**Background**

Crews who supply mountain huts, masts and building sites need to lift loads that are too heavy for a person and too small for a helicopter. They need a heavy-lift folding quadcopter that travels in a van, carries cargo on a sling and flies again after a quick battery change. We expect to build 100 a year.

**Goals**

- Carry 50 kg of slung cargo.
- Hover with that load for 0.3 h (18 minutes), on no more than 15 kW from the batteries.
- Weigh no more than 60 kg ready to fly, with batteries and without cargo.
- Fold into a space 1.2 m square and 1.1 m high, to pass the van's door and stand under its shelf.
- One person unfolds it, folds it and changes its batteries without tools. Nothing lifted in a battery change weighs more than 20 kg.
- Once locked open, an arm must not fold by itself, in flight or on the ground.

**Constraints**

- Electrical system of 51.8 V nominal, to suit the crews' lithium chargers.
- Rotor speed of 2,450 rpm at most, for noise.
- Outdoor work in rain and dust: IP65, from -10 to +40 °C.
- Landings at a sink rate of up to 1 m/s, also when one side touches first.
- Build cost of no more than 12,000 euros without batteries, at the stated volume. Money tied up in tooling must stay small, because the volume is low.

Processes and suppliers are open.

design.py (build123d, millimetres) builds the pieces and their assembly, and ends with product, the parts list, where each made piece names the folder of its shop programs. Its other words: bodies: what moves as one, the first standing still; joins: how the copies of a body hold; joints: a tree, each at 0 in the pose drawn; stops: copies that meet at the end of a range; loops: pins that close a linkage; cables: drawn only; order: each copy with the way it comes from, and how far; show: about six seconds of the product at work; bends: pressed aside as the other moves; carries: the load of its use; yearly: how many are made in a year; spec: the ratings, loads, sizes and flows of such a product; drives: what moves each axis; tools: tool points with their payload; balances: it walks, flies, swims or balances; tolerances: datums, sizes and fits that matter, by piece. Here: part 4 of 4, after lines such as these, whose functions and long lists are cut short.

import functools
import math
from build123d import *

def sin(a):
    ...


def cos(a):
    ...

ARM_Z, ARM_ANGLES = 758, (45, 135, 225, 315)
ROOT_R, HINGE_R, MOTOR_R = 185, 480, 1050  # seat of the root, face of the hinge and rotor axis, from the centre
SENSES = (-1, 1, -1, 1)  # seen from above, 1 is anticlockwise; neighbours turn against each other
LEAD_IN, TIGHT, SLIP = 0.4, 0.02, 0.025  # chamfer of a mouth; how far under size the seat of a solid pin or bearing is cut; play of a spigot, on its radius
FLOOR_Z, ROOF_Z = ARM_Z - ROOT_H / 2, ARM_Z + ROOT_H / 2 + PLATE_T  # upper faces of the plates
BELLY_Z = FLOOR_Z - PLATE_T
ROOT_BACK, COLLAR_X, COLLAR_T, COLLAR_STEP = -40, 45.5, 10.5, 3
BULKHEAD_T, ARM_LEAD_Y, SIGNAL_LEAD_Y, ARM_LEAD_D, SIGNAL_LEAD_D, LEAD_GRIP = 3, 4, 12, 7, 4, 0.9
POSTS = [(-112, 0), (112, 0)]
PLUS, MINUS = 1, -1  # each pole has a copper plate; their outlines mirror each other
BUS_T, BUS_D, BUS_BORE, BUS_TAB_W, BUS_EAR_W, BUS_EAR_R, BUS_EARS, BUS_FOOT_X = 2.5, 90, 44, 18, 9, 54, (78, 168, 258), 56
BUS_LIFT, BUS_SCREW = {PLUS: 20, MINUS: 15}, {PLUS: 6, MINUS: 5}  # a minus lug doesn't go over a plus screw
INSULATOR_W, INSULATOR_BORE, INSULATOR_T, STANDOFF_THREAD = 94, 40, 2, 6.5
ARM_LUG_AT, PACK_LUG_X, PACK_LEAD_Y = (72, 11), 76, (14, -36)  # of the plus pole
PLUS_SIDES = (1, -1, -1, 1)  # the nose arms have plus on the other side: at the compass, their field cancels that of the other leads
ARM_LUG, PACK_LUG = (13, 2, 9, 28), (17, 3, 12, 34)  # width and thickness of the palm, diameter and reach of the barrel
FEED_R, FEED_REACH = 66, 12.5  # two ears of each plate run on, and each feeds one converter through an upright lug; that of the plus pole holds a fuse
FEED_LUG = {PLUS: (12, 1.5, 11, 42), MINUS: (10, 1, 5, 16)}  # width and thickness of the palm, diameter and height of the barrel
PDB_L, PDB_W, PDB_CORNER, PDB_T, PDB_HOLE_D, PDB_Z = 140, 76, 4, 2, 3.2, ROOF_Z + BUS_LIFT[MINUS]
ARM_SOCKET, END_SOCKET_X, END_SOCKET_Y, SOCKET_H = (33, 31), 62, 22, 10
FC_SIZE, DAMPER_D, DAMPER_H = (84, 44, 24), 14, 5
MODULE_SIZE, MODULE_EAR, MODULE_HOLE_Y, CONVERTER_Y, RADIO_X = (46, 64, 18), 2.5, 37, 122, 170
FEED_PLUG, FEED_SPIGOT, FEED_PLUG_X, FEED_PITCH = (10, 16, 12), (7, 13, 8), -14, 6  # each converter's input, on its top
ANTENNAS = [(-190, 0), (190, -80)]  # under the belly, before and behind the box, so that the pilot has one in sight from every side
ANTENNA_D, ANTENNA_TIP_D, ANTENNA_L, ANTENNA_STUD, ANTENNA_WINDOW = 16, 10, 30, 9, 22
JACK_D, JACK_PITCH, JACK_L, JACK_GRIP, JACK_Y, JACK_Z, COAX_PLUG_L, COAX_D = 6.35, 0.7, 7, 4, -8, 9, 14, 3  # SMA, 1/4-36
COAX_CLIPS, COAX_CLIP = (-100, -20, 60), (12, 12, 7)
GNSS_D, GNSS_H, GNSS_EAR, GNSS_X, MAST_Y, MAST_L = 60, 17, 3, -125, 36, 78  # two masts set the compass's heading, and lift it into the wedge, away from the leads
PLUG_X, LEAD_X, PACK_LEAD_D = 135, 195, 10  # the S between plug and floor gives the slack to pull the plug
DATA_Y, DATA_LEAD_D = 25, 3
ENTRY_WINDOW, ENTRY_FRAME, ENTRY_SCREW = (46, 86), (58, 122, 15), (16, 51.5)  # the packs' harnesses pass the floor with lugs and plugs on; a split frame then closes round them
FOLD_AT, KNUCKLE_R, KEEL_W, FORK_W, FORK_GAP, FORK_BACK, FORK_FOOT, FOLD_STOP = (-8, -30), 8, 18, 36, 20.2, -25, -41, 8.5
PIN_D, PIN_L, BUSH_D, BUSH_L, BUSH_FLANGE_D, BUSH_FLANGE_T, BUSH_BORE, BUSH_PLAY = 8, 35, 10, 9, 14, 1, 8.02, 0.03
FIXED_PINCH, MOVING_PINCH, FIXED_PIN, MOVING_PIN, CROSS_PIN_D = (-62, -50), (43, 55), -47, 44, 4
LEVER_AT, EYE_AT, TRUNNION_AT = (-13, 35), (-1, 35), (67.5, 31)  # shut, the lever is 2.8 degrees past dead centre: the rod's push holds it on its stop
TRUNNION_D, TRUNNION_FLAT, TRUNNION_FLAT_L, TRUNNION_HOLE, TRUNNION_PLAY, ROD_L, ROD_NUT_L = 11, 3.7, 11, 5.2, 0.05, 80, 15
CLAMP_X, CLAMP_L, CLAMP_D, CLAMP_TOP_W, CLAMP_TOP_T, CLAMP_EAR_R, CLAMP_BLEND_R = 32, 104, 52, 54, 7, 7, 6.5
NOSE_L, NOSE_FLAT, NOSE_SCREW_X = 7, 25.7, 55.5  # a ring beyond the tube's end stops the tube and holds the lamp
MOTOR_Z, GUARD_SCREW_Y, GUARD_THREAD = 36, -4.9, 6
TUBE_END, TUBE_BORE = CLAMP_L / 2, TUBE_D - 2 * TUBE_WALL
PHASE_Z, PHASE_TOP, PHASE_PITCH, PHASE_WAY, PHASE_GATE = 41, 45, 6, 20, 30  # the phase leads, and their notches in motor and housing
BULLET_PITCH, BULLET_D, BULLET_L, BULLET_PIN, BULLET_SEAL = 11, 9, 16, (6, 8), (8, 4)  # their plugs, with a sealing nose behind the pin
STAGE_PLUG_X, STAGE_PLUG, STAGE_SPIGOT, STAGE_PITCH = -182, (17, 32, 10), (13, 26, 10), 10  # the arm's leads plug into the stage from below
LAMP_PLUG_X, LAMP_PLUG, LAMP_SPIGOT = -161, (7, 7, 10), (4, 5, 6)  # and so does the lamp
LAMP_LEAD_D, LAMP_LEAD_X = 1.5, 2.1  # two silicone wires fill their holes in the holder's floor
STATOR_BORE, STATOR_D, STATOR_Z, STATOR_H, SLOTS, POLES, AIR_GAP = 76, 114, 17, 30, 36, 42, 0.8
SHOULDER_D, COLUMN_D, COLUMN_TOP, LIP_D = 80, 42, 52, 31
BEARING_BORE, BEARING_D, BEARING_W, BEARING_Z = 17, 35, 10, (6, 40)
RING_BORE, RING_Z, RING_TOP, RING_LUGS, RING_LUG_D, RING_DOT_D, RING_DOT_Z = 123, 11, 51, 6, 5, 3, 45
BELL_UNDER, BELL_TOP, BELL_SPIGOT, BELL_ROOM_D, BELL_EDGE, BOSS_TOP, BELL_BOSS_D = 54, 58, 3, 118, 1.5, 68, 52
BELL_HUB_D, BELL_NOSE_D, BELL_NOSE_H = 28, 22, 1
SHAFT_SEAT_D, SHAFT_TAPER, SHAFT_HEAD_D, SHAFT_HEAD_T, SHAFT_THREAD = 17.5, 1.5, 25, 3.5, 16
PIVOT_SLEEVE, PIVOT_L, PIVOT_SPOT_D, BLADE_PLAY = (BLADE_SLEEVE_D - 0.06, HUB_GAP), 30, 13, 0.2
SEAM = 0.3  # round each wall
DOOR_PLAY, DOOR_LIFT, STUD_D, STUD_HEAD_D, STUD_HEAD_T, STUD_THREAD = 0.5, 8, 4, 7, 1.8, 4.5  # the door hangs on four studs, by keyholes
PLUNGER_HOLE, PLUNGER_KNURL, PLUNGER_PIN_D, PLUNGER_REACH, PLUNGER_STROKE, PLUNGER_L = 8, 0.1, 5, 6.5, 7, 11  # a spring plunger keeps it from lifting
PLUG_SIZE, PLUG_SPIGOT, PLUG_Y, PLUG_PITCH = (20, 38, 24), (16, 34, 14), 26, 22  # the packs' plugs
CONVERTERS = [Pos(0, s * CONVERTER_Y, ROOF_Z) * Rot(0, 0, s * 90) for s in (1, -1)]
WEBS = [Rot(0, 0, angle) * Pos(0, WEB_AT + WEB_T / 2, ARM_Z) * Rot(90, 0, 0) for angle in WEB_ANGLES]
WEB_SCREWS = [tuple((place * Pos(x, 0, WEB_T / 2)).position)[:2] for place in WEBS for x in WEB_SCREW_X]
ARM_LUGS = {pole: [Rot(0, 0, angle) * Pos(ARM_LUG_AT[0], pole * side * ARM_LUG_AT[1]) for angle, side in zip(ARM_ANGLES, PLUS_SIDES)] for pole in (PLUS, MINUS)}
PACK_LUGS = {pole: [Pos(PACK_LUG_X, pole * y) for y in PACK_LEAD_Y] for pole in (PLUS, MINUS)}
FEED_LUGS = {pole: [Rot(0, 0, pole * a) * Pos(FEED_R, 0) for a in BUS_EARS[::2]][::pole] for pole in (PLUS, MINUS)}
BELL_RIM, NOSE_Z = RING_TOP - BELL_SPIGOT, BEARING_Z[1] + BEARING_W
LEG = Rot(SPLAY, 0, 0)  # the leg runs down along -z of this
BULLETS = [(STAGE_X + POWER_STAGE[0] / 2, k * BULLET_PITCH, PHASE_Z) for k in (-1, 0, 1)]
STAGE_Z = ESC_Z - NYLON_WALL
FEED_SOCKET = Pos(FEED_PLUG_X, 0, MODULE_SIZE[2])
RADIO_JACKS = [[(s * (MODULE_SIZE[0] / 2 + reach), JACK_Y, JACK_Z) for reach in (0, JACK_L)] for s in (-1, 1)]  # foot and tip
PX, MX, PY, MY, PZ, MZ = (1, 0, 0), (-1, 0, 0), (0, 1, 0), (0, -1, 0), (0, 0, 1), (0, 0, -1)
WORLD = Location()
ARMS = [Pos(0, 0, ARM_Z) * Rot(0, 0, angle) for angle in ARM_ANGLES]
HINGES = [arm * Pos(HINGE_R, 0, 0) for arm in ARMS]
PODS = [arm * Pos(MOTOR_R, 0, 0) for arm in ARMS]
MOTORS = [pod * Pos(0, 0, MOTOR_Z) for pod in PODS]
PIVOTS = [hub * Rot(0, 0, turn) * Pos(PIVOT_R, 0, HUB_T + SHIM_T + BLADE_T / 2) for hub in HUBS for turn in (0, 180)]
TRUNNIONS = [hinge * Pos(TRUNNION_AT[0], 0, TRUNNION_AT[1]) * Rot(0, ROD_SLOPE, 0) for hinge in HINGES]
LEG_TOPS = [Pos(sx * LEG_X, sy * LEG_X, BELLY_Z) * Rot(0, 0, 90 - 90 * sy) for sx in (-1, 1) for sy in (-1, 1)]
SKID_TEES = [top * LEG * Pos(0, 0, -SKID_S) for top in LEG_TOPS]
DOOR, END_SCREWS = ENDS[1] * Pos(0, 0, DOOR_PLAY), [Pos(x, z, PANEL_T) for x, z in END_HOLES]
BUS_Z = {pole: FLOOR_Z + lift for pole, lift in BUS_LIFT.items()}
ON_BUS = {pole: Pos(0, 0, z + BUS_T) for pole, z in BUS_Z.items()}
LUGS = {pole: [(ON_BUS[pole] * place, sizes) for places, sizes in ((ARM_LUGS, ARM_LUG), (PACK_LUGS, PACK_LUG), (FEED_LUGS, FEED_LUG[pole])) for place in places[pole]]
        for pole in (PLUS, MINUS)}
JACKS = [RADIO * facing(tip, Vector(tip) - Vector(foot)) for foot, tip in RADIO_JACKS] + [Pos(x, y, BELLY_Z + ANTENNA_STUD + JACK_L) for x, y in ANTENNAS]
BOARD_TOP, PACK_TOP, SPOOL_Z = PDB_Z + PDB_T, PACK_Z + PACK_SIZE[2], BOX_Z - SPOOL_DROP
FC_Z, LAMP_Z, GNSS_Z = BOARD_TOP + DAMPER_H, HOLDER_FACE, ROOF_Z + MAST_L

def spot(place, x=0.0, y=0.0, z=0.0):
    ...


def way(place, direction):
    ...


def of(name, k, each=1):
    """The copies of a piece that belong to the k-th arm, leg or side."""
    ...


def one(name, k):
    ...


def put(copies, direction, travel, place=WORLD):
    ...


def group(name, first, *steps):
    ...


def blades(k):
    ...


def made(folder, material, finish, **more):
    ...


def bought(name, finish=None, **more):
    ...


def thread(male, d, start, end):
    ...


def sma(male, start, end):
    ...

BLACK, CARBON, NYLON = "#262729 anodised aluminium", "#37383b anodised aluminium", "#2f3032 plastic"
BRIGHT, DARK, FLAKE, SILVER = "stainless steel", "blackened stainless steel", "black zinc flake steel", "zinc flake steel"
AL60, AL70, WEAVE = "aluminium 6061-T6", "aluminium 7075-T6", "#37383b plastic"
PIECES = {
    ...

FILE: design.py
    "Bearing spacer": made("bearing_spacer", "stainless steel 303", BRIGHT), "Retainer": made("retainer", "stainless steel 303", BRIGHT),
    "Propeller hub": made("hub", AL70, BLACK), "Hub cover": made("hub_cover", AL70, BLACK), "Pivot cap": made("blade_cap", AL60, "#55565a anodised aluminium"),
    "Pivot sleeve": made("blade_sleeve", "stainless steel 303", BRIGHT), "Friction washer": made("friction_washer", "phenolic laminate", NYLON),
    "Leg socket": made("leg_socket", AL60, BLACK), "Brace tee": made("brace_tee", "aluminium A356", "#2f3032 paint"), "Skid tee": made("skid_tee", "PA12", NYLON),
    "Foot": made("foot", "rubber EPDM", "#38393b rubber"), "Sling spool": made("sling_spool", "stainless steel 303", BRIGHT),
    "Box clamp": made("box_clamp", AL60, BLACK), "Cargo beam": made("cargo_beam", AL70, BLACK), "Box floor": made("box_floor", AL70, CARBON),
    "Box lid": made("box_lid", AL60, BLACK), "Box front": made("box_end", AL60, BLACK), "Box door": made("box_door", AL60, BLACK), "Box side": made("box_side", AL60, BLACK),
    "Box divider": made("box_divider", AL60, BLACK), "Corner post": made("corner_post", AL60, BLACK),
    "Runner": made("runner", "HDPE", "black plastic"), "Front pad": made("front_pad", "foam", "black rubber"),
    "Lid pad": made("lid_pad", "foam", "black rubber"), "Side pad": made("side_pad", "foam", "black rubber"),

    "Motor stator": bought("frameless brushless outrunner motor 114 x 30, 36 slots, 55 rpm/V, 19 N m, sensorless, potted windings", "copper", material="electrical steel", grams=950),
    "Motor rotor": bought("frameless brushless outrunner motor 114 x 30, 36 slots, 55 rpm/V, 19 N m, sensorless, potted windings", "#1d1e20 paint", material="steel", grams=520),
    "Propeller blade CCW": bought("folding propeller blade 55 x 28, carbon, anticlockwise", "#5a5b5f plastic", material="carbon fibre", grams=270),
    "Propeller blade CW": bought("folding propeller blade 55 x 28, carbon, clockwise", "#5a5b5f plastic", material="carbon fibre", grams=270),
    # The carbon tubes come cut to length. The arm tube is also slotted, and its three cross holes are drilled in one set-up, in line within 0.05,
    # so that rivets and pins set the motor level with the hinge to a quarter of a degree. The landing gear's tubes are drilled at assembly, through the fittings.
    "Arm tube": bought("roll-wrapped carbon tube 46 x 1.5, drilled and slotted to drawing", WEAVE, material="carbon fibre", grams=198),
    "Leg": bought("roll-wrapped carbon tube 28 x 1.5", WEAVE, material="carbon fibre", grams=140),
    "Cross tube": bought("roll-wrapped carbon tube 25 x 1.5, for a brace", WEAVE, material="carbon fibre", grams=78),
    "Skid": bought("roll-wrapped carbon tube 25 x 1.5, for a skid", WEAVE, material="carbon fibre", grams=111),
    "ESC power stage": bought("brushless motor controller 14S 60 V 240 A, input limited to 215 A, sensorless, PWM and CAN, potted and sealed IP67", "black plastic", material="epoxy", grams=190),
    "Thermal pad": bought("thermal gap pad 88 x 38 x 1.25, 3 W/mK", "grey rubber", material="silicone", grams=11),
    "Phase plug": bought("overmoulded bullet plug 6 mm, latching and sealed IP67, 130 A lasting, 240 A peak", "black plastic", material="brass", grams=5),
    "Stage plug": bought("two-pole plug with five signal pins, keyed, latching and sealed IP67, 100 A lasting, 240 A peak", "black plastic", material="brass", grams=18),
    "Lamp plug": bought("two-pole plug 12 V 1 A, keyed, latching and sealed IP67", "black plastic", material="PA6", grams=1),
    "Converter plug": bought("two-pole plug 60 V 10 A, keyed, latching and sealed IP67", "black plastic", material="PA6", grams=4),
    **{f"Battery pack {side}": bought(f"lithium battery 14S 51.8 V 52 Ah of high-energy pouch cells, 330 A lasting, 550 A peak, with fuse, protection, thermistor and CAN, sealed IP65, {side} of a pair",
                                      "#d5d7da plastic", material="lithium cells", grams=13500) for side in ("left", "right")},
    "Battery plug": bought("two-pole anti-spark battery plug with two signal pins, keyed, latching and sealed, 300 A lasting, 500 A peak", "black plastic", material="brass", grams=75),
    **{f"{name} lug {sign}": bought(f"tubular cable lug {area} mm2, M{BUS_SCREW[pole]}", "tin", material="copper", grams=grams)
       for name, area, grams in (("Arm", 16, 6), ("Pack", 35, 14)) for sign, pole in (("plus", PLUS), ("minus", MINUS))},
    "Feed fuse": bought("sealed fuse holder on an M6 ring lug, with a ceramic fuse 5 A 125 V DC that breaks 20 kA", "black plastic", material="PA6", grams=12),
    "Feed lug": bought("upright ring lug 1 mm2, M5, with insulation grip", "tin", material="copper", grams=2),
    "Flight controller": bought("flight controller 5 V 3 W with two supply inputs, three inertial units, barometer, PWM and CAN, sealed IP67", "#c8601e plastic", material="ABS", grams=90),
    "Satellite receiver": bought("GNSS receiver with compass, 5 V 0.5 W, CAN, sealed IP67", "white plastic", material="ASA", grams=50),
    "Radio": bought("control and telemetry radio 2.4 GHz, 5 V 5 W, two-antenna diversity, SMA jacks, sealed IP67", "grey plastic", material="ABS", grams=70,
                    threads=[sma(True, tip, foot) for foot, tip in RADIO_JACKS]),
    "Antenna": bought("quarter-wave stub antenna 2.4 GHz, M8 stud with SMA jack, sealed IP67", "black plastic", material="ASA", grams=12,
                      threads=[thread(True, 8, [0, 0, 0], [0, 0, ANTENNA_STUD]), sma(True, [0, 0, ANTENNA_STUD + JACK_L], [0, 0, ANTENNA_STUD])]),
    "Coax plug": bought("SMA plug of a ready-made RG316 lead, sealed IP67", "brass", material="brass", grams=3, threads=[sma(False, [0, 0, -JACK_GRIP], [0, 0, 0])]),
    "Coax clip": bought("self-adhesive cable clip for 3 mm", "black plastic", material="PA6", grams=0.4),
    "Converter": bought("DC-DC converter 60 V to 12 V 2 A and 5 V 3 A, current-limited, potted and sealed IP67", "aluminium", material="aluminium", grams=95),
    "Damper": bought("self-adhesive damper pad 14 x 5", "black rubber", material="foam", grams=0.3),
    "Vent": bought("self-adhesive membrane vent 14 on a polyester backing, IP67", "white plastic", material="PET", grams=0.1),
    "Entry frame": bought("half of a split cable entry frame 122 x 58 x 15, with gasket and inserts for four leads of 10 and two of 3, IP66", "black plastic", material="PA6", grams=35),
    **{name: bought(f"insulating standoff M3 x {length}, a blind thread in each end", "black plastic", material="PA6-GF30", grams=0.6,
                    threads=[thread(False, 3, [0, 0, 0], [0, 0, STANDOFF_THREAD]), thread(False, 3, [0, 0, length], [0, 0, length - STANDOFF_THREAD])])
       for name, length in (("Standoff", BUS_LIFT[MINUS]), ("Tall standoff", BUS_LIFT[PLUS]))},
    **{name: bought(f"ISO 7379 shoulder screw 8 x {length}, M6, class 12.9", SILVER, material="alloy steel 42CrMo4", grams=grams, threads=[thread(True, 6, [0, 0, -length], [0, 0, -length - 11])])
       for name, length, grams in (("Hinge pin", PIN_L, 21), ("Pivot bolt", PIVOT_L, 19))},
    "Latch rod": bought("DIN 444 eye bolt M5 x 80, long thread", BRIGHT, material="stainless steel", grams=16, threads=[thread(True, 5, [ROD_L - 36, 0, 0], [ROD_L, 0, 0])]),
    "Rod nut": bought("DIN 6334 long nut M5 x 15", BRIGHT, material="stainless steel", grams=4, threads=[thread(False, 5, [0, 0, 0], [0, 0, ROD_NUT_L])]),
    "Door stud, thread lock": bought("DIN 923 shoulder screw M3 x 2", DARK, material="stainless steel", grams=1, threads=[thread(True, 3, [0, 0, 0], [0, 0, -STUD_THREAD])]),
    **{name: bought("self-clinching spring plunger, pin 5, stroke 7", DARK, material="stainless steel", grams=grams) for name, grams in (("Plunger body", 5), ("Plunger pin", 10))},
    "Root rivet": bought("ISO 15983 blind rivet 4 x 14", DARK, material="stainless steel", grams=1.5, set=True),
    "Tube rivet": bought("ISO 15983 blind rivet 4 x 8", DARK, material="stainless steel", grams=1, set=True),
    "Cross pin": bought("ISO 8752 spring pin 4 x 55", DARK, material="stainless spring steel", grams=3),
    "Leg pin": bought("ISO 8752 spring pin 4 x 35", DARK, material="stainless spring steel", grams=2),
    "Tee leg pin": bought("ISO 8752 spring pin 4 x 35", DARK, material="stainless spring steel", grams=2),
    "Tee tube pin": bought("ISO 8752 spring pin 4 x 32", DARK, material="stainless spring steel", grams=2),
    "Root dowel": bought("ISO 8748 heavy coiled spring pin 6 x 55", BRIGHT, material="stainless spring steel", grams=9),
    "Dowel seal": bought("neutral-cure silicone sealant", "black rubber", material="silicone", grams=0.13),
    "Wave spring": bought("bearing preload wave spring 35 x 28, free height 3, 70 N", BRIGHT, material="stainless spring steel", grams=1, flexible=True),
    "Safety catch": bought("spring clip for a 5 mm rod, 25 N", BRIGHT, material="stainless spring steel", grams=1, flexible=True),
    "Circlip": bought("DIN 472 circlip 35 x 1.5", BRIGHT, material="stainless spring steel", grams=4, flexible=True),
    **{f"Bearing {name} ring": bought("deep groove ball bearing 6003-2RS, 17 x 35 x 10, a rubber seal on each side", "steel", material="bearing steel 100Cr6", grams=grams)
       for name, grams in (("outer", 28), ("inner", 12))},
    "Hood insert": bought("INSERT M4x6"), "Plus nut": bought("CLINCH M6"), "Minus nut": bought("CLINCH M5"), "Pivot O-ring": bought("ORING 28x2", material="rubber EPDM"),
    # Class 12.9, at 12 and 8 N m: with the dowels they carry the arm's moment into the plates; the motor's torque goes into the hub by friction.
    "Root bolt, thread lock": bought("ISO4762 M6x65", FLAKE), "Hub screw, thread lock": bought("ISO4762 M5x35", FLAKE),
    **{name: bought(size, BRIGHT) for name, size in {
        "Hinge washer": "ISO7089 M6", "Hinge nut": "ISO7040 M6", "Lever pin": "ISO2338 5x22", "Eye pin": "ISO2338 5x14", "Entry nut": "ISO10511 M4", "Antenna nut, thread lock": "ISO4035 M8",
        "Lock nut, thread lock": "ISO4035 M5", "Stator key": "ISO2338 4x8", "Lamp screw": "TAPPING 2.2x6.5", "Pivot washer": "ISO7089 M6", "Pivot nut": "ISO7040 M6",
        "Post screw, thread lock": "ISO4762 M4x12", "Mast screw, nylon patch": "ISO4762 M4x12", "Standoff screw, thread lock": "ISO7380 M3x8", "Runner screw, nylon patch": "ISO10642 M3x6",
        "Plus screw, thread lock": "ISO4762 M6x12", "Minus screw, thread lock": "ISO4762 M5x12", "Spool bolt": "ISO4762 M8x75", "Spool nut": "ISO7040 M8",
        "Module screw, nylon patch": "ISO4762 M2.5x5", "Catch screw, thread lock": "ISO7380 M3x4", "Retainer screw, thread lock": "ISO7380 M6x16",
        "Holder screw, nylon patch": "ISO7380 M3x8", "Web screw, thread lock": "ISO4762 M4x12"}.items()},
    **{name: bought(size, DARK) for name, size in {
        "Hood screw, nylon patch": "ISO7380 M4x8", "Hinge pinch screw, thread lock": "ISO4762 M4x16", "Clamp screw, thread lock": "ISO4762 M4x16", "Guard screw, thread lock": "ISO7380 M3x8",
        "Saddle screw, thread lock": "ISO4762 M3x20", "Motor screw, thread lock": "ISO4762 M5x16", "Entry screw": "ISO4762 M4x25",
        "Socket screw, thread lock": "ISO4762 M4x12", "Tee screw": "ISO4762 M3x16", "Tee nut": "ISO10511 M3", "Box screw, thread lock": "ISO7380 M3x8",
        "Box clamp screw, thread lock": "ISO7380 M3x16"}.items()},
}

ON_ARM = {"Moving hinge half": 1, "Hinge bush": 2, "Eye pin": 1, "Arm tube": 1, "Motor clamp": 1, "Clamp screw, thread lock": 4, "Pod guard": 1, "Guard screw, thread lock": 2, "ESC housing": 1,
          "ESC power stage": 1, "ESC cradle": 1, "ESC saddle": 1, "Saddle screw, thread lock": 4, "Lamp holder": 1, "Lamp board": 1, "Lamp screw": 2, "Lamp lens": 1, "Motor base": 1,
          "Motor screw, thread lock": 4, "Motor stator": 1, "Stator key": 1, "Bearing outer ring": 2, "Wave spring": 1, "Circlip": 1, "Safety catch": 1, "Catch screw, thread lock": 1,
          "Cross pin": 2, "Tube rivet": 2, "Thermal pad": 1, "Phase plug": 3, "Stage plug": 1, "Lamp plug": 1, "Holder screw, nylon patch": 2}
ON_ROTOR = {"Motor bell": 1, "Motor rotor": 1, "Motor shaft": 1, "Bearing inner ring": 2, "Bearing spacer": 1, "Retainer": 1, "Retainer screw, thread lock": 1, "Propeller hub": 1,
            "Hub cover": 1, "Hub screw, thread lock": 4, "Pivot sleeve": 2, "Friction washer": 4, "Pivot cap": 2, "Pivot bolt": 2, "Pivot washer": 2, "Pivot nut": 2, "Pivot O-ring": 2}
BODIES, JOINTS, LOOPS, STOPS, DRIVES = {"frame": ["Floor plate-1"]}, [], [], [], []
JOINS = [["Hood seal-1", "Floor plate-1", "glue"], ["Vent-1", "Floor plate-1", "glue"], *[[copy, "Box front-1", "glue"] for copy in of("Front pad", 0, 4)]]
JOINS += [[one(name, k), wall, "glue"] for k in range(2) for name, wall in (("Side pad", one("Box side", k)), ("Lid pad", "Box lid-1"))]
JOINS += [[copy, f"{sign} bus-1", "press"] for sign in ("Plus", "Minus") for copy in of(f"{sign} nut", 0, len(LUGS[PLUS]))] + [["Bus insulator-1", "Minus bus-1", "glue"]]
JOINS += [[copy, "Roof plate-1", "glue"] for copy in of("Coax clip", 0, len(COAX_CLIPS))] + [["Plunger body-1", "Box door-1", "press"]]
JOINS += [[seal, pin, "glue"] for seal, pin in zip(of("Dowel seal", 0, 8), of("Root dowel", 0, 8))]
PACKS = ["Battery pack left-1", "Battery pack right-1"]
JOINS += [[plug, unit, "press"] for plug, unit in zip(of("Battery plug", 0, 2) + of("Converter plug", 0, 2), PACKS + of("Converter", 0, 2))]
BLADE_RANGE, TOP_RPM = (-115, 115), 2450
FOLD_RANGE, LEVER_RANGE, ROD_RANGE, ROD_FOLDED = (-0.05, 90), (-0.2, 50.6), (0, 86), 84.6  # at dead centre the latch strains the shut hinge by 0.02 degrees
for k, (hinge, motor) in enumerate(zip(HINGES, MOTORS)):
    n, guides, pinch = k + 1, of("Cable guide", k, 2), of("Hinge pinch screw, thread lock", k, 4)
    BODIES[f"arm {n}"] = [copy for name, each in ON_ARM.items() for copy in of(name, k, each)] + guides[1:] + pinch[2:]
    BODIES[f"rotor {n}"] = [copy for name, each in ON_ROTOR.items() for copy in of(name, k, each)]
    BODIES[f"lever {n}"] = of("Latch lever", k)
    BODIES[f"rod {n}"] = of("Latch rod", k) + of("Trunnion", k) + of("Rod nut", k) + of("Lock nut, thread lock", k)
    # Lift shuts the hinge. On the ground the toggle holds the arm up and the catch holds the toggle; folded, the arm hangs by its weight
    JOINTS += [{"name": f"fold {n}", "type": "hinge", "on": "frame", "moves": f"arm {n}", "at": spot(hinge, FOLD_AT[0], 0, FOLD_AT[1]), "axis": way(hinge, PY), "range": list(FOLD_RANGE),
                "holds_by": [one("Safety catch", k), one("Latch rod", k)]},
               {"name": f"latch {n}", "type": "hinge", "on": "frame", "moves": f"lever {n}", "at": spot(hinge, LEVER_AT[0], 0, LEVER_AT[1]), "axis": way(hinge, MY),
                "range": list(LEVER_RANGE)},
               {"name": f"trunnion {n}", "type": "hinge", "on": f"lever {n}", "moves": f"rod {n}", "at": spot(TRUNNIONS[k]), "axis": way(hinge, MY),
                "range": list(ROD_RANGE)},
               {"name": f"rotor {n}", "type": "hinge", "on": f"arm {n}", "moves": f"rotor {n}", "at": spot(motor, z=STATOR_Z), "axis": [0, 0, SENSES[k]]}]
    LOOPS.append({"between": [f"rod {n}", f"arm {n}"], "at": spot(hinge, EYE_AT[0], 0, EYE_AT[1]), "axis": way(hinge, PY)})
    STOPS += [{"joint": f"fold {n}", "at": at, "between": [one("Moving hinge half", k), one("Fixed hinge half", k)]} for at in (0, 90)]
    DRIVES.append({"joint": f"rotor {n}", "by": [one("Motor stator", k), one("Motor rotor", k)], "rated": 19, "peak": 38, "speed": TOP_RPM * 6, "brake": False})
    for i, (blade, letter) in enumerate(zip(blades(k), "ab")):
        BODIES[f"blade {n}{letter}"] = [blade]
        JOINTS.append({"name": f"blade {n}{letter}", "type": "hinge", "on": f"rotor {n}", "moves": f"blade {n}{letter}", "at": spot(PIVOTS[2 * k + i]), "axis": [0, 0, 1],
                       "range": list(BLADE_RANGE), "holds_by": [of("Friction washer", 2 * k + i, 2)[1], blade]})
    JOINS += [[one(a, k), one(b, k), how] for a, b, how in (
        ("Fixed hinge half", "Arm root", "clamp"), ("Moving hinge half", "Arm tube", "clamp"), ("Moving hinge half", "Arm tube", "glue"),
        ("Lever pin", "Fixed hinge half", "press"), ("Eye pin", "Moving hinge half", "press"),
        ("Thermal pad", "ESC power stage", "glue"), ("ESC saddle", "Arm tube", "clamp"), ("Lamp lens", "Lamp holder", "glue"), ("Motor stator", "Motor base", "glue"),
        ("Stator key", "Motor base", "glue"), ("Motor rotor", "Motor bell", "glue"), ("Motor shaft", "Motor bell", "press"), ("Leg socket", "Leg", "clamp"),
        ("Leg pin", "Leg socket", "press"), ("Brace tee", "Leg", "clamp"), ("Skid tee", "Leg", "clamp"), ("Hood insert", "Hood block", "press"),
        ("Root gasket", "Arm root", "glue"), ("Motor clamp", "Arm tube", "clamp"), ("Stage plug", "ESC power stage", "press"), ("Lamp plug", "ESC power stage", "press"))]
    JOINS += [[copy, one(b, k), how] for a, each, b, how in (
        ("Tee leg pin", 2, "Brace tee", "press"), ("Tee tube pin", 2, "Brace tee", "press"), ("Hinge bush", 2, "Moving hinge half", "glue"), ("Cross pin", 2, "Motor clamp", "press"),
        ("Root bulkhead", 2, "Arm root", "glue"), ("Root dowel", 2, "Arm root", "press"), ("Root rivet", 2, "Arm root", "stake"), ("Tube rivet", 2, "Arm tube", "stake"),
        ("Phase plug", 3, "ESC power stage", "press")) for copy in of(a, k, each)]
    JOINS += [[of("Bearing outer ring", k, 2)[1], one("Motor base", k), "press"], [guides[0], one("Fixed hinge half", k), "glue"], [guides[1], one("Moving hinge half", k), "glue"]]
    JOINS += [[one("Brace tee", k), one("Cross tube", k // 2), "clamp"], [one("Skid tee", k), one("Skid", k % 2), "clamp"], [one("Box clamp", k), one("Cross tube", k // 2), "clamp"],
              [one("Foot", k), one("Skid", k % 2), "press"], [one("Hood block", k), "Hood-1", "glue"],
              [one("Damper", k), "Distribution board-1", "glue"], [one("Damper", k), "Flight controller-1", "glue"]]
DOOR_TRAVEL = DOOR_LIFT + (STUD_HEAD_D - STUD_D) / 2 + SEAM
BODIES.update({"door": ["Box door-1", "Plunger body-1"], "plunger": ["Plunger pin-1"]})
JOINTS += [{"name": "door", "type": "slide", "on": "frame", "moves": "door", "at": spot(DOOR), "axis": list(PZ), "range": [0, DOOR_TRAVEL], "after": {"plunger": PLUNGER_STROKE}, "holds_by": "hand"},
           {"name": "plunger", "type": "slide", "on": "door", "moves": "plunger", "at": spot(DOOR), "axis": list(PX), "range": [0, PLUNGER_STROKE], "holds_by": ["Plunger body-1", "Plunger pin-1"]}]
STOPS += [{"joint": "door", "at": at, "between": ["Box door-1", "Door stud, thread lock-1"]} for at in (0, DOOR_TRAVEL)]


def leg_steps(k):
    """One leg with its tees and socket, on the end of its cross tube."""
    top, axis = LEG_TOPS[k], LEG_TOPS[k] * LEG
    return [put(one("Box clamp", k), PY, 130, top), put(one("Brace tee", k), PY, 50, top), put(one("Leg", k), PZ, 420, axis),
            put(of("Tee leg pin", k, 2) + of("Tee tube pin", k, 2), PX, 45, top),
            put(of("Tee screw", k, 4), PX, 30, top), put(of("Tee nut", k, 4), MX, 20, top), put(one("Leg socket", k), PZ, 60, axis), put(one("Leg pin", k), PX, 60, top),
            put(of("Socket screw, thread lock", k, 2), PX, 30, top), put(one("Skid tee", k), MZ, 50, axis)]

def arm_steps(k):
    n, hinge, guides, pinch = k + 1, HINGES[k], of("Cable guide", k, 2), of("Hinge pinch screw, thread lock", k, 4)
    outer, inner, sides, bushes = of("Bearing outer ring", k, 2), of("Bearing inner ring", k, 2), of("Holder screw, nylon patch", k, 2), of("Hinge bush", k, 2)
    shims, root_rivets, tube_rivets = of("Friction washer", k, 4), of("Root rivet", k, 2), of("Tube rivet", k, 2)
    return [
        group(f"bell {n}", one("Motor bell", k), put(one("Motor shaft", k), PZ, 70), put(one("Motor rotor", k), MZ, 60)),
        group(f"motor {n}", one("Motor base", k), put([outer[1], inner[1]], MZ, 60), put(one("Bearing spacer", k), MZ, 50), put([outer[0], inner[0]], MZ, 25),
              put(one("Wave spring", k), MZ, 15), put(one("Circlip", k), MZ, 15), put(one("Motor stator", k), PZ, 50), put(one("Stator key", k), PZ, 20),
              put(f"@bell {n}", PZ, 60), put(one("Retainer", k), MZ, 15), put(one("Retainer screw, thread lock", k), MZ, 25)),
        group(f"lamp {n}", one("Lamp holder", k), put(one("Lamp board", k), PX, 15, hinge), put(of("Lamp screw", k, 2), PX, 15, hinge), put(one("Lamp lens", k), PX, 15, hinge)),
        # The arm's leads go in through the tube's slot, lugs first, and the lamp's through the tube's end; both are plugged into the stage just above the slot.
        group(f"stage {n}", one("ESC power stage", k), put(of("Stage plug", k) + of("Lamp plug", k), MZ, 15)),
        # The moving half's seat is etched and primed, its catch thread plugged, and the abraded tube goes in wet with epoxy.
        # Rivets and pins go in first, and set hinge and motor on the tube; the pinch screws follow once the bond has cured.
        group(f"folding arm {n}", one("Arm tube", k), put(one("Moving hinge half", k), MX, 65, hinge), put(bushes[0], PY, 30, hinge), put(bushes[1], MY, 30, hinge),
              put(guides[1], MX, 30, hinge), put(one("Motor clamp", k), PX, 110, hinge), put(of("Cross pin", k, 2) + tube_rivets[:1], PY, 60, hinge), put(tube_rivets[1], MY, 20, hinge),
              put(pinch[2:] + of("Clamp screw, thread lock", k, 4), PY, 40, hinge), put(f"@lamp {n}", PX, 20, hinge), put(sides[0], PY, 15, hinge), put(sides[1], MY, 15, hinge),
              put(f"@motor {n}", PZ, 40), put(of("Motor screw, thread lock", k, 4), MZ, 70), {"put": of("ESC cradle", k), "path": [way(hinge, (-25, 0, 0)), [0, 0, 30]]},
              put(f"@stage {n}", PZ, 45), {"put": of("Phase plug", k, 3), "path": [way(hinge, (BULLET_SEAL[1] + BULLET_PIN[1] + 1, 0, 0)), [0, 0, 25]]}, put(one("Thermal pad", k), PZ, 10),
              put(one("ESC housing", k), PZ, 35), put(one("ESC saddle", k), MZ, 50), put(of("Saddle screw, thread lock", k, 4), MZ, 50),
              put(one("Pod guard", k), MZ, 20), put(of("Guard screw, thread lock", k, 2), MZ, 15), put(one("Safety catch", k), PZ, 20), put(one("Catch screw, thread lock", k), PZ, 20)),
        group(f"latch {n}", one("Latch rod", k), put(one("Rod nut", k), PX, 20, TRUNNIONS[k])),
        group(f"toggle {n}", one("Latch lever", k), put(one("Trunnion", k), PY, 30, hinge), put(one("Lock nut, thread lock", k), PZ, 20, TRUNNIONS[k]),
              {"put": [f"@latch {n}"], "path": [way(TRUNNIONS[k], (-15.5, 0, 0)), [0, 0, -25]]}),
        group(f"propeller {n}", one("Propeller hub", k), put(of("Pivot sleeve", k, 2), PZ, 20), put(shims[::2], PZ, 20), put(blades(k), PZ, 30), put(shims[1::2], PZ, 10),
              put(of("Pivot O-ring", k, 2), PZ, 10), put(one("Hub cover", k), PZ, 15), put(of("Pivot cap", k, 2), PZ, 10), put(of("Pivot bolt", k, 2), PZ, 45),
              put(of("Pivot washer", k, 2), MZ, 15), put(of("Pivot nut", k, 2), MZ, 15)),
        put(one("Fixed hinge half", k), PX, 60, hinge), put(root_rivets[0], PY, 20, hinge), put(root_rivets[1], MY, 20, hinge), put(pinch[:2], PY, 40, hinge), put(guides[0], PX, 15, hinge),
        put(f"@folding arm {n}", PX, 30, hinge), put(one("Hinge pin", k), PY, 60, hinge), put(one("Hinge washer", k), MY, 20, hinge), put(one("Hinge nut", k), MY, 20, hinge),
        put(f"@toggle {n}", PZ, 30), put(of("Lever pin", k) + of("Eye pin", k), PY, 35, hinge),
        put(of("Arm lug plus", k) + of("Arm lug minus", k), PZ, 40), put(of("Plus screw, thread lock", k) + of("Minus screw, thread lock", k), PZ, 40),
        {"put": of("Root bulkhead", k, 2)[1:], "path": [way(hinge, (-5, 0, 0)), way(hinge, (0, 170, 0))]}]


def pack_lug_steps(sign, pole):
    """A finished harness comes up through the floor's window, lugs first."""
    return [{"put": [copy], "path": [[0, 0, 1], [LEAD_X - PACK_LUG_X - 13, 0, 0], [0, math.copysign(DATA_Y, pole * y) - pole * y, 0], [0, 0, -60]]}
            for copy, y in zip(of(f"Pack lug {sign}", 0, 2), PACK_LEAD_Y)]


COAX_PLUGS = of("Coax plug", 0, len(JACKS))
BOX_SCREW, STANDOFF_SCREW = of("Box screw, thread lock", 0, 24), [of("Standoff screw, thread lock", k, 4) for k in range(6)]
ORDER = [
    *[group(name, one("Cross tube", j), *leg_steps(2 * j), *leg_steps(2 * j + 1)) for j, name in enumerate(("front legs", "rear legs"))],
    {"put": ["@front legs"]}, put(of("Skid", 0, 2), PX, 230), put("@rear legs", PX, 230),
    *[step for k in range(4) for step in (put(of("Tee screw", k + 4, 4), MY, 30, SKID_TEES[k]), put(of("Tee nut", k + 4, 4), PY, 20, SKID_TEES[k]))],
    put(of("Foot", 0, 2), MX, 90), put(of("Foot", 1, 2), PX, 90),
    group("cargo beams", "Cargo beam-1", put("Spool bolt-1", MY, 80), put("Sling spool-1", PY, 75), put("Cargo beam-2", PY, 25), put("Spool nut-1", PY, 20)), put("@cargo beams", PZ, 60),
    group("box", "Box floor-1", put(of("Runner", 0, 4), PZ, 10), put(of("Runner screw, nylon patch", 0, 8), PZ, 20), put(of("Corner post", 0, 4), PZ, 10),
          put(BOX_SCREW[:4], MZ, 15), put(of("Door stud, thread lock", 0, 4), PX, 15), put("Box side-1", MY, 10),
          put(BOX_SCREW[12:16], MY, 15), put("Box side-2", PY, 10), put(BOX_SCREW[16:20], PY, 15), put("Box front-1", MX, 10), put(BOX_SCREW[8:12], MX, 15),
          put(of("Front pad", 0, 4), PX, 15), put("Side pad-1", PY, 20), put("Side pad-2", MY, 20)),
    put("@box", PX, 340), put(of("Box clamp screw, thread lock", 0, 8) + BOX_SCREW[20:], PZ, 200), put("Box divider-1", PZ, 190),
    group("lid", "Box lid-1", put(of("Lid pad", 0, 2), MZ, 10)), {"put": ["@lid"], "path": [[0, 0, 3], [340, 0, 0]]}, put(BOX_SCREW[4:8], PZ, 15),
    group("minus", "Minus bus-1", put(of("Minus nut", 0, 8), MZ, 10), put("Bus insulator-1", PZ, 10)), group("plus", "Plus bus-1", put(of("Plus nut", 0, 8), MZ, 10)),
    group("roof", "Roof plate-1", put(of("Standoff", 1, 4) + of("Mast", 0, 2) + of("Converter", 0, 2) + of("Coax clip", 0, 3) + ["Radio-1"], PZ, 10),
          put(STANDOFF_SCREW[4] + of("Mast screw, nylon patch", 0, 2), MZ, 15), put(of("Module screw, nylon patch", 0, 6), PZ, 25)),
    *[group(f"root {k + 1}", one("Arm root", k), put(one("Root gasket", k), MX, 90, arm), put(one("Root bulkhead", 2 * k), MX, 10, arm)) for k, arm in enumerate(ARMS)],
    # The roots slide in between the plates and are pinned, with no cutting; the pins are sealed from below, and the body then goes on its legs as one piece.
    group("body", "Floor plate-1", put("Hood seal-1", PZ, 10), put(of("Antenna", 0, 2), MZ, 25), put(of("Antenna nut, thread lock", 0, 2), PZ, 20),
          put(of("Standoff", 0, 4) + of("Tall standoff", 0, 4) + of("Post", 0, len(POSTS)) + of("Shear web", 0, len(WEBS)) + ["Vent-1"], PZ, 10),
          put(STANDOFF_SCREW[0] + STANDOFF_SCREW[1] + of("Post screw, thread lock", 0, len(POSTS)) + of("Web screw, thread lock", 0, len(WEB_SCREWS)), MZ, 15),
          put("@minus", PZ, 20), put(STANDOFF_SCREW[2], PZ, 15), put("@plus", PZ, 20), put(STANDOFF_SCREW[3], PZ, 15), put(COAX_PLUGS[2:], PZ, 10),
          put("@roof", PZ, 20), *[put(f"@root {k + 1}", PX, 100, arm) for k, arm in enumerate(ARMS)], put(of("Root dowel", 0, 8), PZ, 60),
          put(of("Post screw, thread lock", 1, len(POSTS)) + of("Web screw, thread lock", 1, len(WEB_SCREWS)), PZ, 20),
          {"put": of("Dowel seal", 0, 8), "in_place": "poured"}),
    put("@body", PZ, 20), put(of("Root bolt, thread lock", 0, 16), PZ, 70),
    *pack_lug_steps("plus", PLUS), *pack_lug_steps("minus", MINUS), put(of("Feed fuse", 0, 2) + of("Feed lug", 0, 2), PZ, 45),
    put(of("Plus screw, thread lock", 1, 4) + of("Minus screw, thread lock", 1, 4), PZ, 50), put("Entry frame-1", MX, 15), put("Entry frame-2", PX, 35),
    put(of("Entry screw", 0, 4), MZ, 30), put(of("Entry nut", 0, 4), PZ, 15), put(of("Converter plug", 0, 2), PZ, 15), put(COAX_PLUGS[0], MX, 8), put(COAX_PLUGS[1], PX, 8),
    put("Distribution board-1", PZ, 10), put(STANDOFF_SCREW[5], PZ, 15),
    put(of("Damper", 0, 4), PZ, 10), put("Flight controller-1", PZ, 10), put("Satellite receiver-1", PZ, 15), put(of("Mast screw, nylon patch", 1, 2), PZ, 20),
    *[step for k in range(4) for step in arm_steps(k)],
    *[step for k in range(4) for step in (put(f"@propeller {k + 1}", PZ, 20), put(of("Hub screw, thread lock", k, 4), PZ, 40))],
    *[group(f"block {k + 1}", one("Hood block", k), put(one("Hood insert", k), MZ, 10)) for k in range(4)],
    group("hood", "Hood-1", *[put(f"@block {k + 1}", MZ, 25) for k in range(4)]), put("@hood", PZ, 160), put(of("Hood screw, nylon patch", 0, 4), MZ, 15),
    put(PACKS, PX, 330), {"put": ["Box door-1"], "path": [[0, 0, DOOR_LIFT], [15, 0, 0]]}, put(["Plunger body-1", "Plunger pin-1"], PX, 15), put(of("Battery plug", 0, 2), PZ, 30),
]


def cable(d, finish, *legs):
    """Each leg is a body, a place, and points with their directions."""
    return {"d": d, "finish": finish, "through": [[body, spot(place, *at), way(place, direction)] for body, place, *points in legs for at, direction in points]}


# Rails. 51.8 V (58.8 V full), 270 A in loaded hover and 860 A at most: each pack's fuse, its keyed plug (430 A at most, under the pack's 550 A) and two 2 AWG leads,
#   bolted to the two bus plates; from there two 6 AWG leads through root, hinge and tube to the plug of each power stage, and three 8 AWG phase leads, plugged into it,
#   to its sensorless motor (220 A at 38 N m). Each stage draws 68 A in hover and limits its input to 215 A, which gives the 9.75 kW of 38 N m at 2450 rpm.
#   If a pack drops out, the flight controller lowers that limit by CAN to 120 A, so that the other pack carries 480 A at most.
#   The leads are fine-stranded; plus is red, save for the packs' leads, which are all black, and neither pole touches the frame. Every harness comes finished and tested, with its lugs and plugs on.
# 12 V 2 A and 5 V 3 A, twice: each converter has lugs of its own on the bus plates, a 5 A fuse in the plus lug, two 18 AWG wires to its plug and a lead to the distribution
#   board. Each feeds one of the flight controller's two 5 V inputs, which also supply receiver and radio; their 12 V is joined by diodes, and goes to each tip lamp
#   through a fuse of its own. Two coaxial leads join the radio to its antennas under the belly.
# One five-core lead to each arm takes its own PWM throttle line, CAN and 12 V to the power stage, which passes 12 V on to the lamp by a plug and two wires.
#   Each pack reports its voltage, current and temperature by a CAN pair. Every plug on the board latches, and only those with the same pins have the same size.
# The rotors stop by the radio's stop command, by the arming interlock or when both PWM and CAN fall silent; pulling the plugs isolates the aircraft.
RED_LEAD, BLACK_LEAD, GREY_LEAD = "#b3261e rubber", "black rubber", "grey rubber"
POLE_LEAD, SOCKET_TOP, STAGE_LEAD_Z = {PLUS: RED_LEAD, MINUS: BLACK_LEAD}, BOARD_TOP + SOCKET_H, STAGE_Z - STAGE_PLUG[2]
ARM_LEAD_Z, SIGNAL_Z, BULKHEAD_R, PLUG_TOP, BEND = -8, 7, ROOT_R + ROOT_BACK - BULKHEAD_T / 2, PACK_TOP + PLUG_SIZE[2], 3 * PACK_LEAD_D + 1
# Folding draws about 30 of each lead into the hinge; they lie in waves in root and tube, which give 55.
WAVE_Y, WAVE_Z, WAVE_HALF, WAVES = 7, 13, 52, 5
WAVE = [(HINGE_R + MOVING_PIN + k * WAVE_HALF, WAVE_Z * (-1) ** (k + 1)) for k in range(1, WAVES + 1)]
ROOT_WAVE = [(ROOT_R + 20, -14), (ROOT_R + 75, 12), (ROOT_R + 130, -12)]
ENTRY_Z, STAGE_BEND = BELLY_Z - ENTRY_FRAME[2], {PLUS: 29, MINUS: 22.5, 0: 13}


def into_stage(pole, y):
    """The last bend of an arm's lead, up into its place in the plug; the signal lead is pole 0."""
    x = STAGE_PLUG_X + STAGE_PITCH * {PLUS: 1, MINUS: 0, 0: -1}[pole]
    return ((x - STAGE_BEND[pole], y, STAGE_LEAD_Z - STAGE_BEND[pole]), PX), ((x, 0, STAGE_LEAD_Z), PZ)


def lug_end(pole, sizes):
    """The mouth of a lug's barrel, from its screw."""
    return sizes[3], 0, BUS_Z[pole] + BUS_T + sizes[2] / 2


CABLES = [cable(PACK_LEAD_D, BLACK_LEAD, ("frame", WORLD, ((PLUG_X, math.copysign(PLUG_Y, pole * y) - pole * PLUG_PITCH / 2, PLUG_TOP), PZ), ((LEAD_X, pole * y, ENTRY_Z), PZ),
                                          ((LEAD_X, pole * y, FLOOR_Z - 1), PZ), ((LEAD_X - BEND, pole * y, FLOOR_Z - 1 + BEND), MX)), ("frame", place, (lug_end(pole, PACK_LUG), MX)))
          for pole in (PLUS, MINUS) for y, place in zip(PACK_LEAD_Y, PACK_LUGS[pole])]
for k, (angle, arm, pod) in enumerate(zip(ARM_ANGLES, ARMS, PODS)):
    body, sx, sy = f"arm {k + 1}", math.copysign(1, cos(angle)), math.copysign(1, sin(angle))
    for pole in (PLUS, MINUS):
        y, wave_y = (pole * PLUS_SIDES[k] * size for size in (ARM_LEAD_Y, WAVE_Y))
        CABLES.append(cable(ARM_LEAD_D, POLE_LEAD[pole], ("frame", ARM_LUGS[pole][k], (lug_end(pole, ARM_LUG), PX)),
                            ("frame", arm, ((BULKHEAD_R, y, 0), PX), *[((x, y, z), PX) for x, z in ROOT_WAVE], ((HINGE_R + FIXED_PIN, y, ARM_LEAD_Z), PX)),
                            (body, arm, ((HINGE_R + MOVING_PIN, y, ARM_LEAD_Z), PX), *[((x, wave_y, z), PX) for x, z in WAVE]),
                            (body, pod, *into_stage(pole, y))))
    CABLES.append(cable(SIGNAL_LEAD_D, BLACK_LEAD, ("frame", WORLD, ((sx * ARM_SOCKET[0], sy * ARM_SOCKET[1], SOCKET_TOP), PZ)),
                        ("frame", arm, ((ARM_LUG_AT[0] + 4, 0, SOCKET_TOP - ARM_Z), MZ), ((ARM_LUG_AT[0] + 28, SIGNAL_LEAD_Y, 15), PX), ((BULKHEAD_R, SIGNAL_LEAD_Y, 0), PX),
                         *[((x, SIGNAL_LEAD_Y, z), PX) for x, z in ROOT_WAVE], ((HINGE_R + FIXED_PIN, 0, SIGNAL_Z), PX)),
                        (body, arm, ((HINGE_R + MOVING_PIN, 0, SIGNAL_Z), PX), *[((x, 0, z), PX) for x, z in WAVE]),
                        (body, pod, *into_stage(0, 0))))
    for i, (x, y, z) in enumerate(BULLETS, -1):
        CABLES.append(cable(5, BLACK_LEAD, (body, pod, ((x + BULLET_L, y, z), PX), ((-62, i * PHASE_PITCH, z), PX), ((-48.5, i * PHASE_PITCH, MOTOR_Z + STATOR_Z - 5), (0.6, 0, 0.8)))))
    for s, finish in POLE_LEAD.items():
        CABLES.append(cable(LAMP_LEAD_D, finish, (body, pod, ((LAMP_PLUG_X, s, STAGE_Z - LAMP_PLUG[2]), MZ), ((LAMP_PLUG_X + 7, s, SIGNAL_Z), PX), ((CLAMP_X, s, SIGNAL_Z), PX),
                                          *[((TUBE_END + NOSE_L + z, 0, s * LAMP_LEAD_X), PX) for z in (-1, LAMP_Z)])))
FC_SIDE, FC_PORT_Z, PORT_Y, MODULE_TOP = FC_SIZE[0] / 2, FC_Z + 18, 10, ROOF_Z + MODULE_SIZE[2]
for k, (s, converter) in enumerate(zip((1, -1), CONVERTERS)):
    for pole, finish in POLE_LEAD.items():
        CABLES.append(cable(2, finish, ("frame", ON_BUS[pole] * FEED_LUGS[pole][k], ((FEED_REACH, 0, FEED_LUG[pole][3]), PZ), ((FEED_REACH, 0, MODULE_TOP + FEED_PLUG[2] - BUS_Z[pole]), PZ)),
                            ("frame", converter * FEED_SOCKET, ((0, -pole * FEED_PITCH / 2, FEED_PLUG[2]), MZ))))
    CABLES += [
        cable(4, GREY_LEAD, ("frame", WORLD, ((0, s * CONVERTER_Y, MODULE_TOP), PZ), ((-22, s * CONVERTER_Y, MODULE_TOP + 22), MX), ((-END_SOCKET_X, s * 70, SOCKET_TOP + 24), (0, -s, 0)),
                             ((-END_SOCKET_X, s * (END_SOCKET_Y + 22), SOCKET_TOP + 24), (0, -s, 0)), ((-END_SOCKET_X, s * END_SOCKET_Y, SOCKET_TOP), MZ))),
        cable(4, GREY_LEAD, ("frame", WORLD, ((s * END_SOCKET_X, 0, SOCKET_TOP), PZ), ((s * (END_SOCKET_X - 13), 0, FC_PORT_Z), (-s, 0, 0)), ((s * FC_SIDE, 0, FC_PORT_Z), (-s, 0, 0)))),
        cable(DATA_LEAD_D, GREY_LEAD, ("frame", WORLD, ((PLUG_X, s * PLUG_Y, PLUG_TOP), PZ), ((LEAD_X, s * DATA_Y, ENTRY_Z), PZ), ((LEAD_X, s * DATA_Y, FLOOR_Z), PZ),
                                       ((LEAD_X - 42, s * DATA_Y, ARM_Z + 18), MX),
                                       ((PACK_LUG_X + 13, s * 45, ARM_Z + 17), MX), ((PACK_LUG_X, s * 45, ROOF_Z + 4), PZ), ((PACK_LUG_X, s * 45, SOCKET_TOP), PZ),
                                       ((END_SOCKET_X, s * END_SOCKET_Y, SOCKET_TOP), MZ)))]
CABLES += [
    cable(3, GREY_LEAD, ("frame", WORLD, ((GNSS_X + 18, PORT_Y, GNSS_Z), MZ), ((-END_SOCKET_X, PORT_Y, FC_PORT_Z), PX), ((-FC_SIDE, PORT_Y, FC_PORT_Z), PX))),
    cable(3, GREY_LEAD, ("frame", WORLD, ((RADIO_X - MODULE_SIZE[0] / 2, PORT_Y, ROOF_Z + 10), MX), ((PDB_L / 2, PORT_Y, FC_PORT_Z), MX), ((FC_SIDE, PORT_Y, FC_PORT_Z), MX)))]
COAX_END, CLIP_AT_Z, (NOSE_X, _), (TAIL_X, TAIL_Y) = (0, 0, COAX_PLUG_L), ROOF_Z + COAX_CLIP[2] - COAX_D, *ANTENNAS
CABLES += [
    cable(COAX_D, BLACK_LEAD, ("frame", JACKS[0], (COAX_END, PZ)),
          ("frame", WORLD, *[((x + end * COAX_CLIP[0] / 2, JACK_Y, CLIP_AT_Z), MX) for x in COAX_CLIPS[::-1] for end in (1, -1)], ((NOSE_X + 25, 0, CLIP_AT_Z), MX)),
          ("frame", JACKS[2], (COAX_END, MZ))),
    cable(COAX_D, BLACK_LEAD, ("frame", JACKS[1], (COAX_END, PZ)),
          ("frame", WORLD, ((TAIL_X + 37, JACK_Y - 14, ROOF_Z + JACK_Z), MY), ((TAIL_X + 14, TAIL_Y, ROOF_Z + 14), MX), ((TAIL_X, TAIL_Y, ROOF_Z), MZ)), ("frame", JACKS[3], (COAX_END, MZ)))]
SHOW = [{"move": {f"rotor {n}": 1080 for n in range(1, 5)}, "seconds": 2},
        {"move": {f"blade {n}{letter}": angle for n in range(1, 5) for letter, angle in (("a", 90), ("b", -90))}, "seconds": 0.8},
        *[{"move": {f"trunnion {n}": angle for n in range(1, 5)}, "seconds": 1.3} for angle in (ROD_FOLDED, 0)],
        {"move": {f"blade {n}{letter}": 0 for n in range(1, 5) for letter in "ab"}, "seconds": 0.8}]

product = {
    "name": "Heavy-lift folding quadcopter drone", "yearly": 100, "balances": True,
    "pieces": PIECES, "bodies": BODIES, "joins": JOINS, "joints": JOINTS, "loops": LOOPS, "stops": STOPS,
    "bends": [[one("Safety catch", k), one("Latch rod", k)] for k in range(4)], "drives": DRIVES, "order": ORDER, "cables": CABLES, "show": SHOW,
    "tools": [{"on": "Sling spool-1", "at": [0, 0, SPOOL_Z], "payload_kg": 50}],
    "carries": [{"on": ["Sling spool-1"], "newtons": 490}],
    "tolerances": {
        "Motor base": {"general": "ISO 2768-mK", "datums": [[0, SHOULDER_D / 2, 0], [0, BEARING_D / 2, BEARING_Z[0] + BEARING_W / 2]],
                       "features": [{"at": [0, BEARING_D / 2, BEARING_Z[0] + BEARING_W / 2], "size": "H7", "ra": 0.8},
                                    {"at": [0, (BEARING_D - TIGHT) / 2, BEARING_Z[1] + BEARING_W / 2], "size": "JS6", "ra": 0.8},
                                    {"at": [0, STATOR_BORE / 2 - SLIP, STATOR_Z + STATOR_H / 2], "size": "h8", "position": 0.05}]},
        "Motor shaft": {"general": "ISO 2768-mK", "features": [{"at": [0, BEARING_BORE / 2, BEARING_Z[1]], "size": "js6", "ra": 0.8},
                                                                {"at": [0, SHAFT_SEAT_D / 2 + TIGHT, BELL_TOP], "size": "js6", "ra": 0.8}]},
        "Motor bell": {"general": "ISO 2768-mK", "datums": [[0, (BELL_NOSE_D + SHAFT_SEAT_D) / 4, NOSE_Z], [0, SHAFT_SEAT_D / 2, BELL_TOP]],
                       "features": [{"at": [0, SHAFT_SEAT_D / 2, BELL_TOP], "size": "H7", "ra": 0.8},
                                    {"at": [0, RING_BORE / 2 - SLIP, RING_TOP - 1], "size": "h8", "position": 0.05}]}},
    "spec": {"grams": 60000, "volts": 51.8, "watts": 15000, "run_hours": 0.3, "ip": 65, "celsius": [-10, 40], "rpm": TOP_RPM},
}
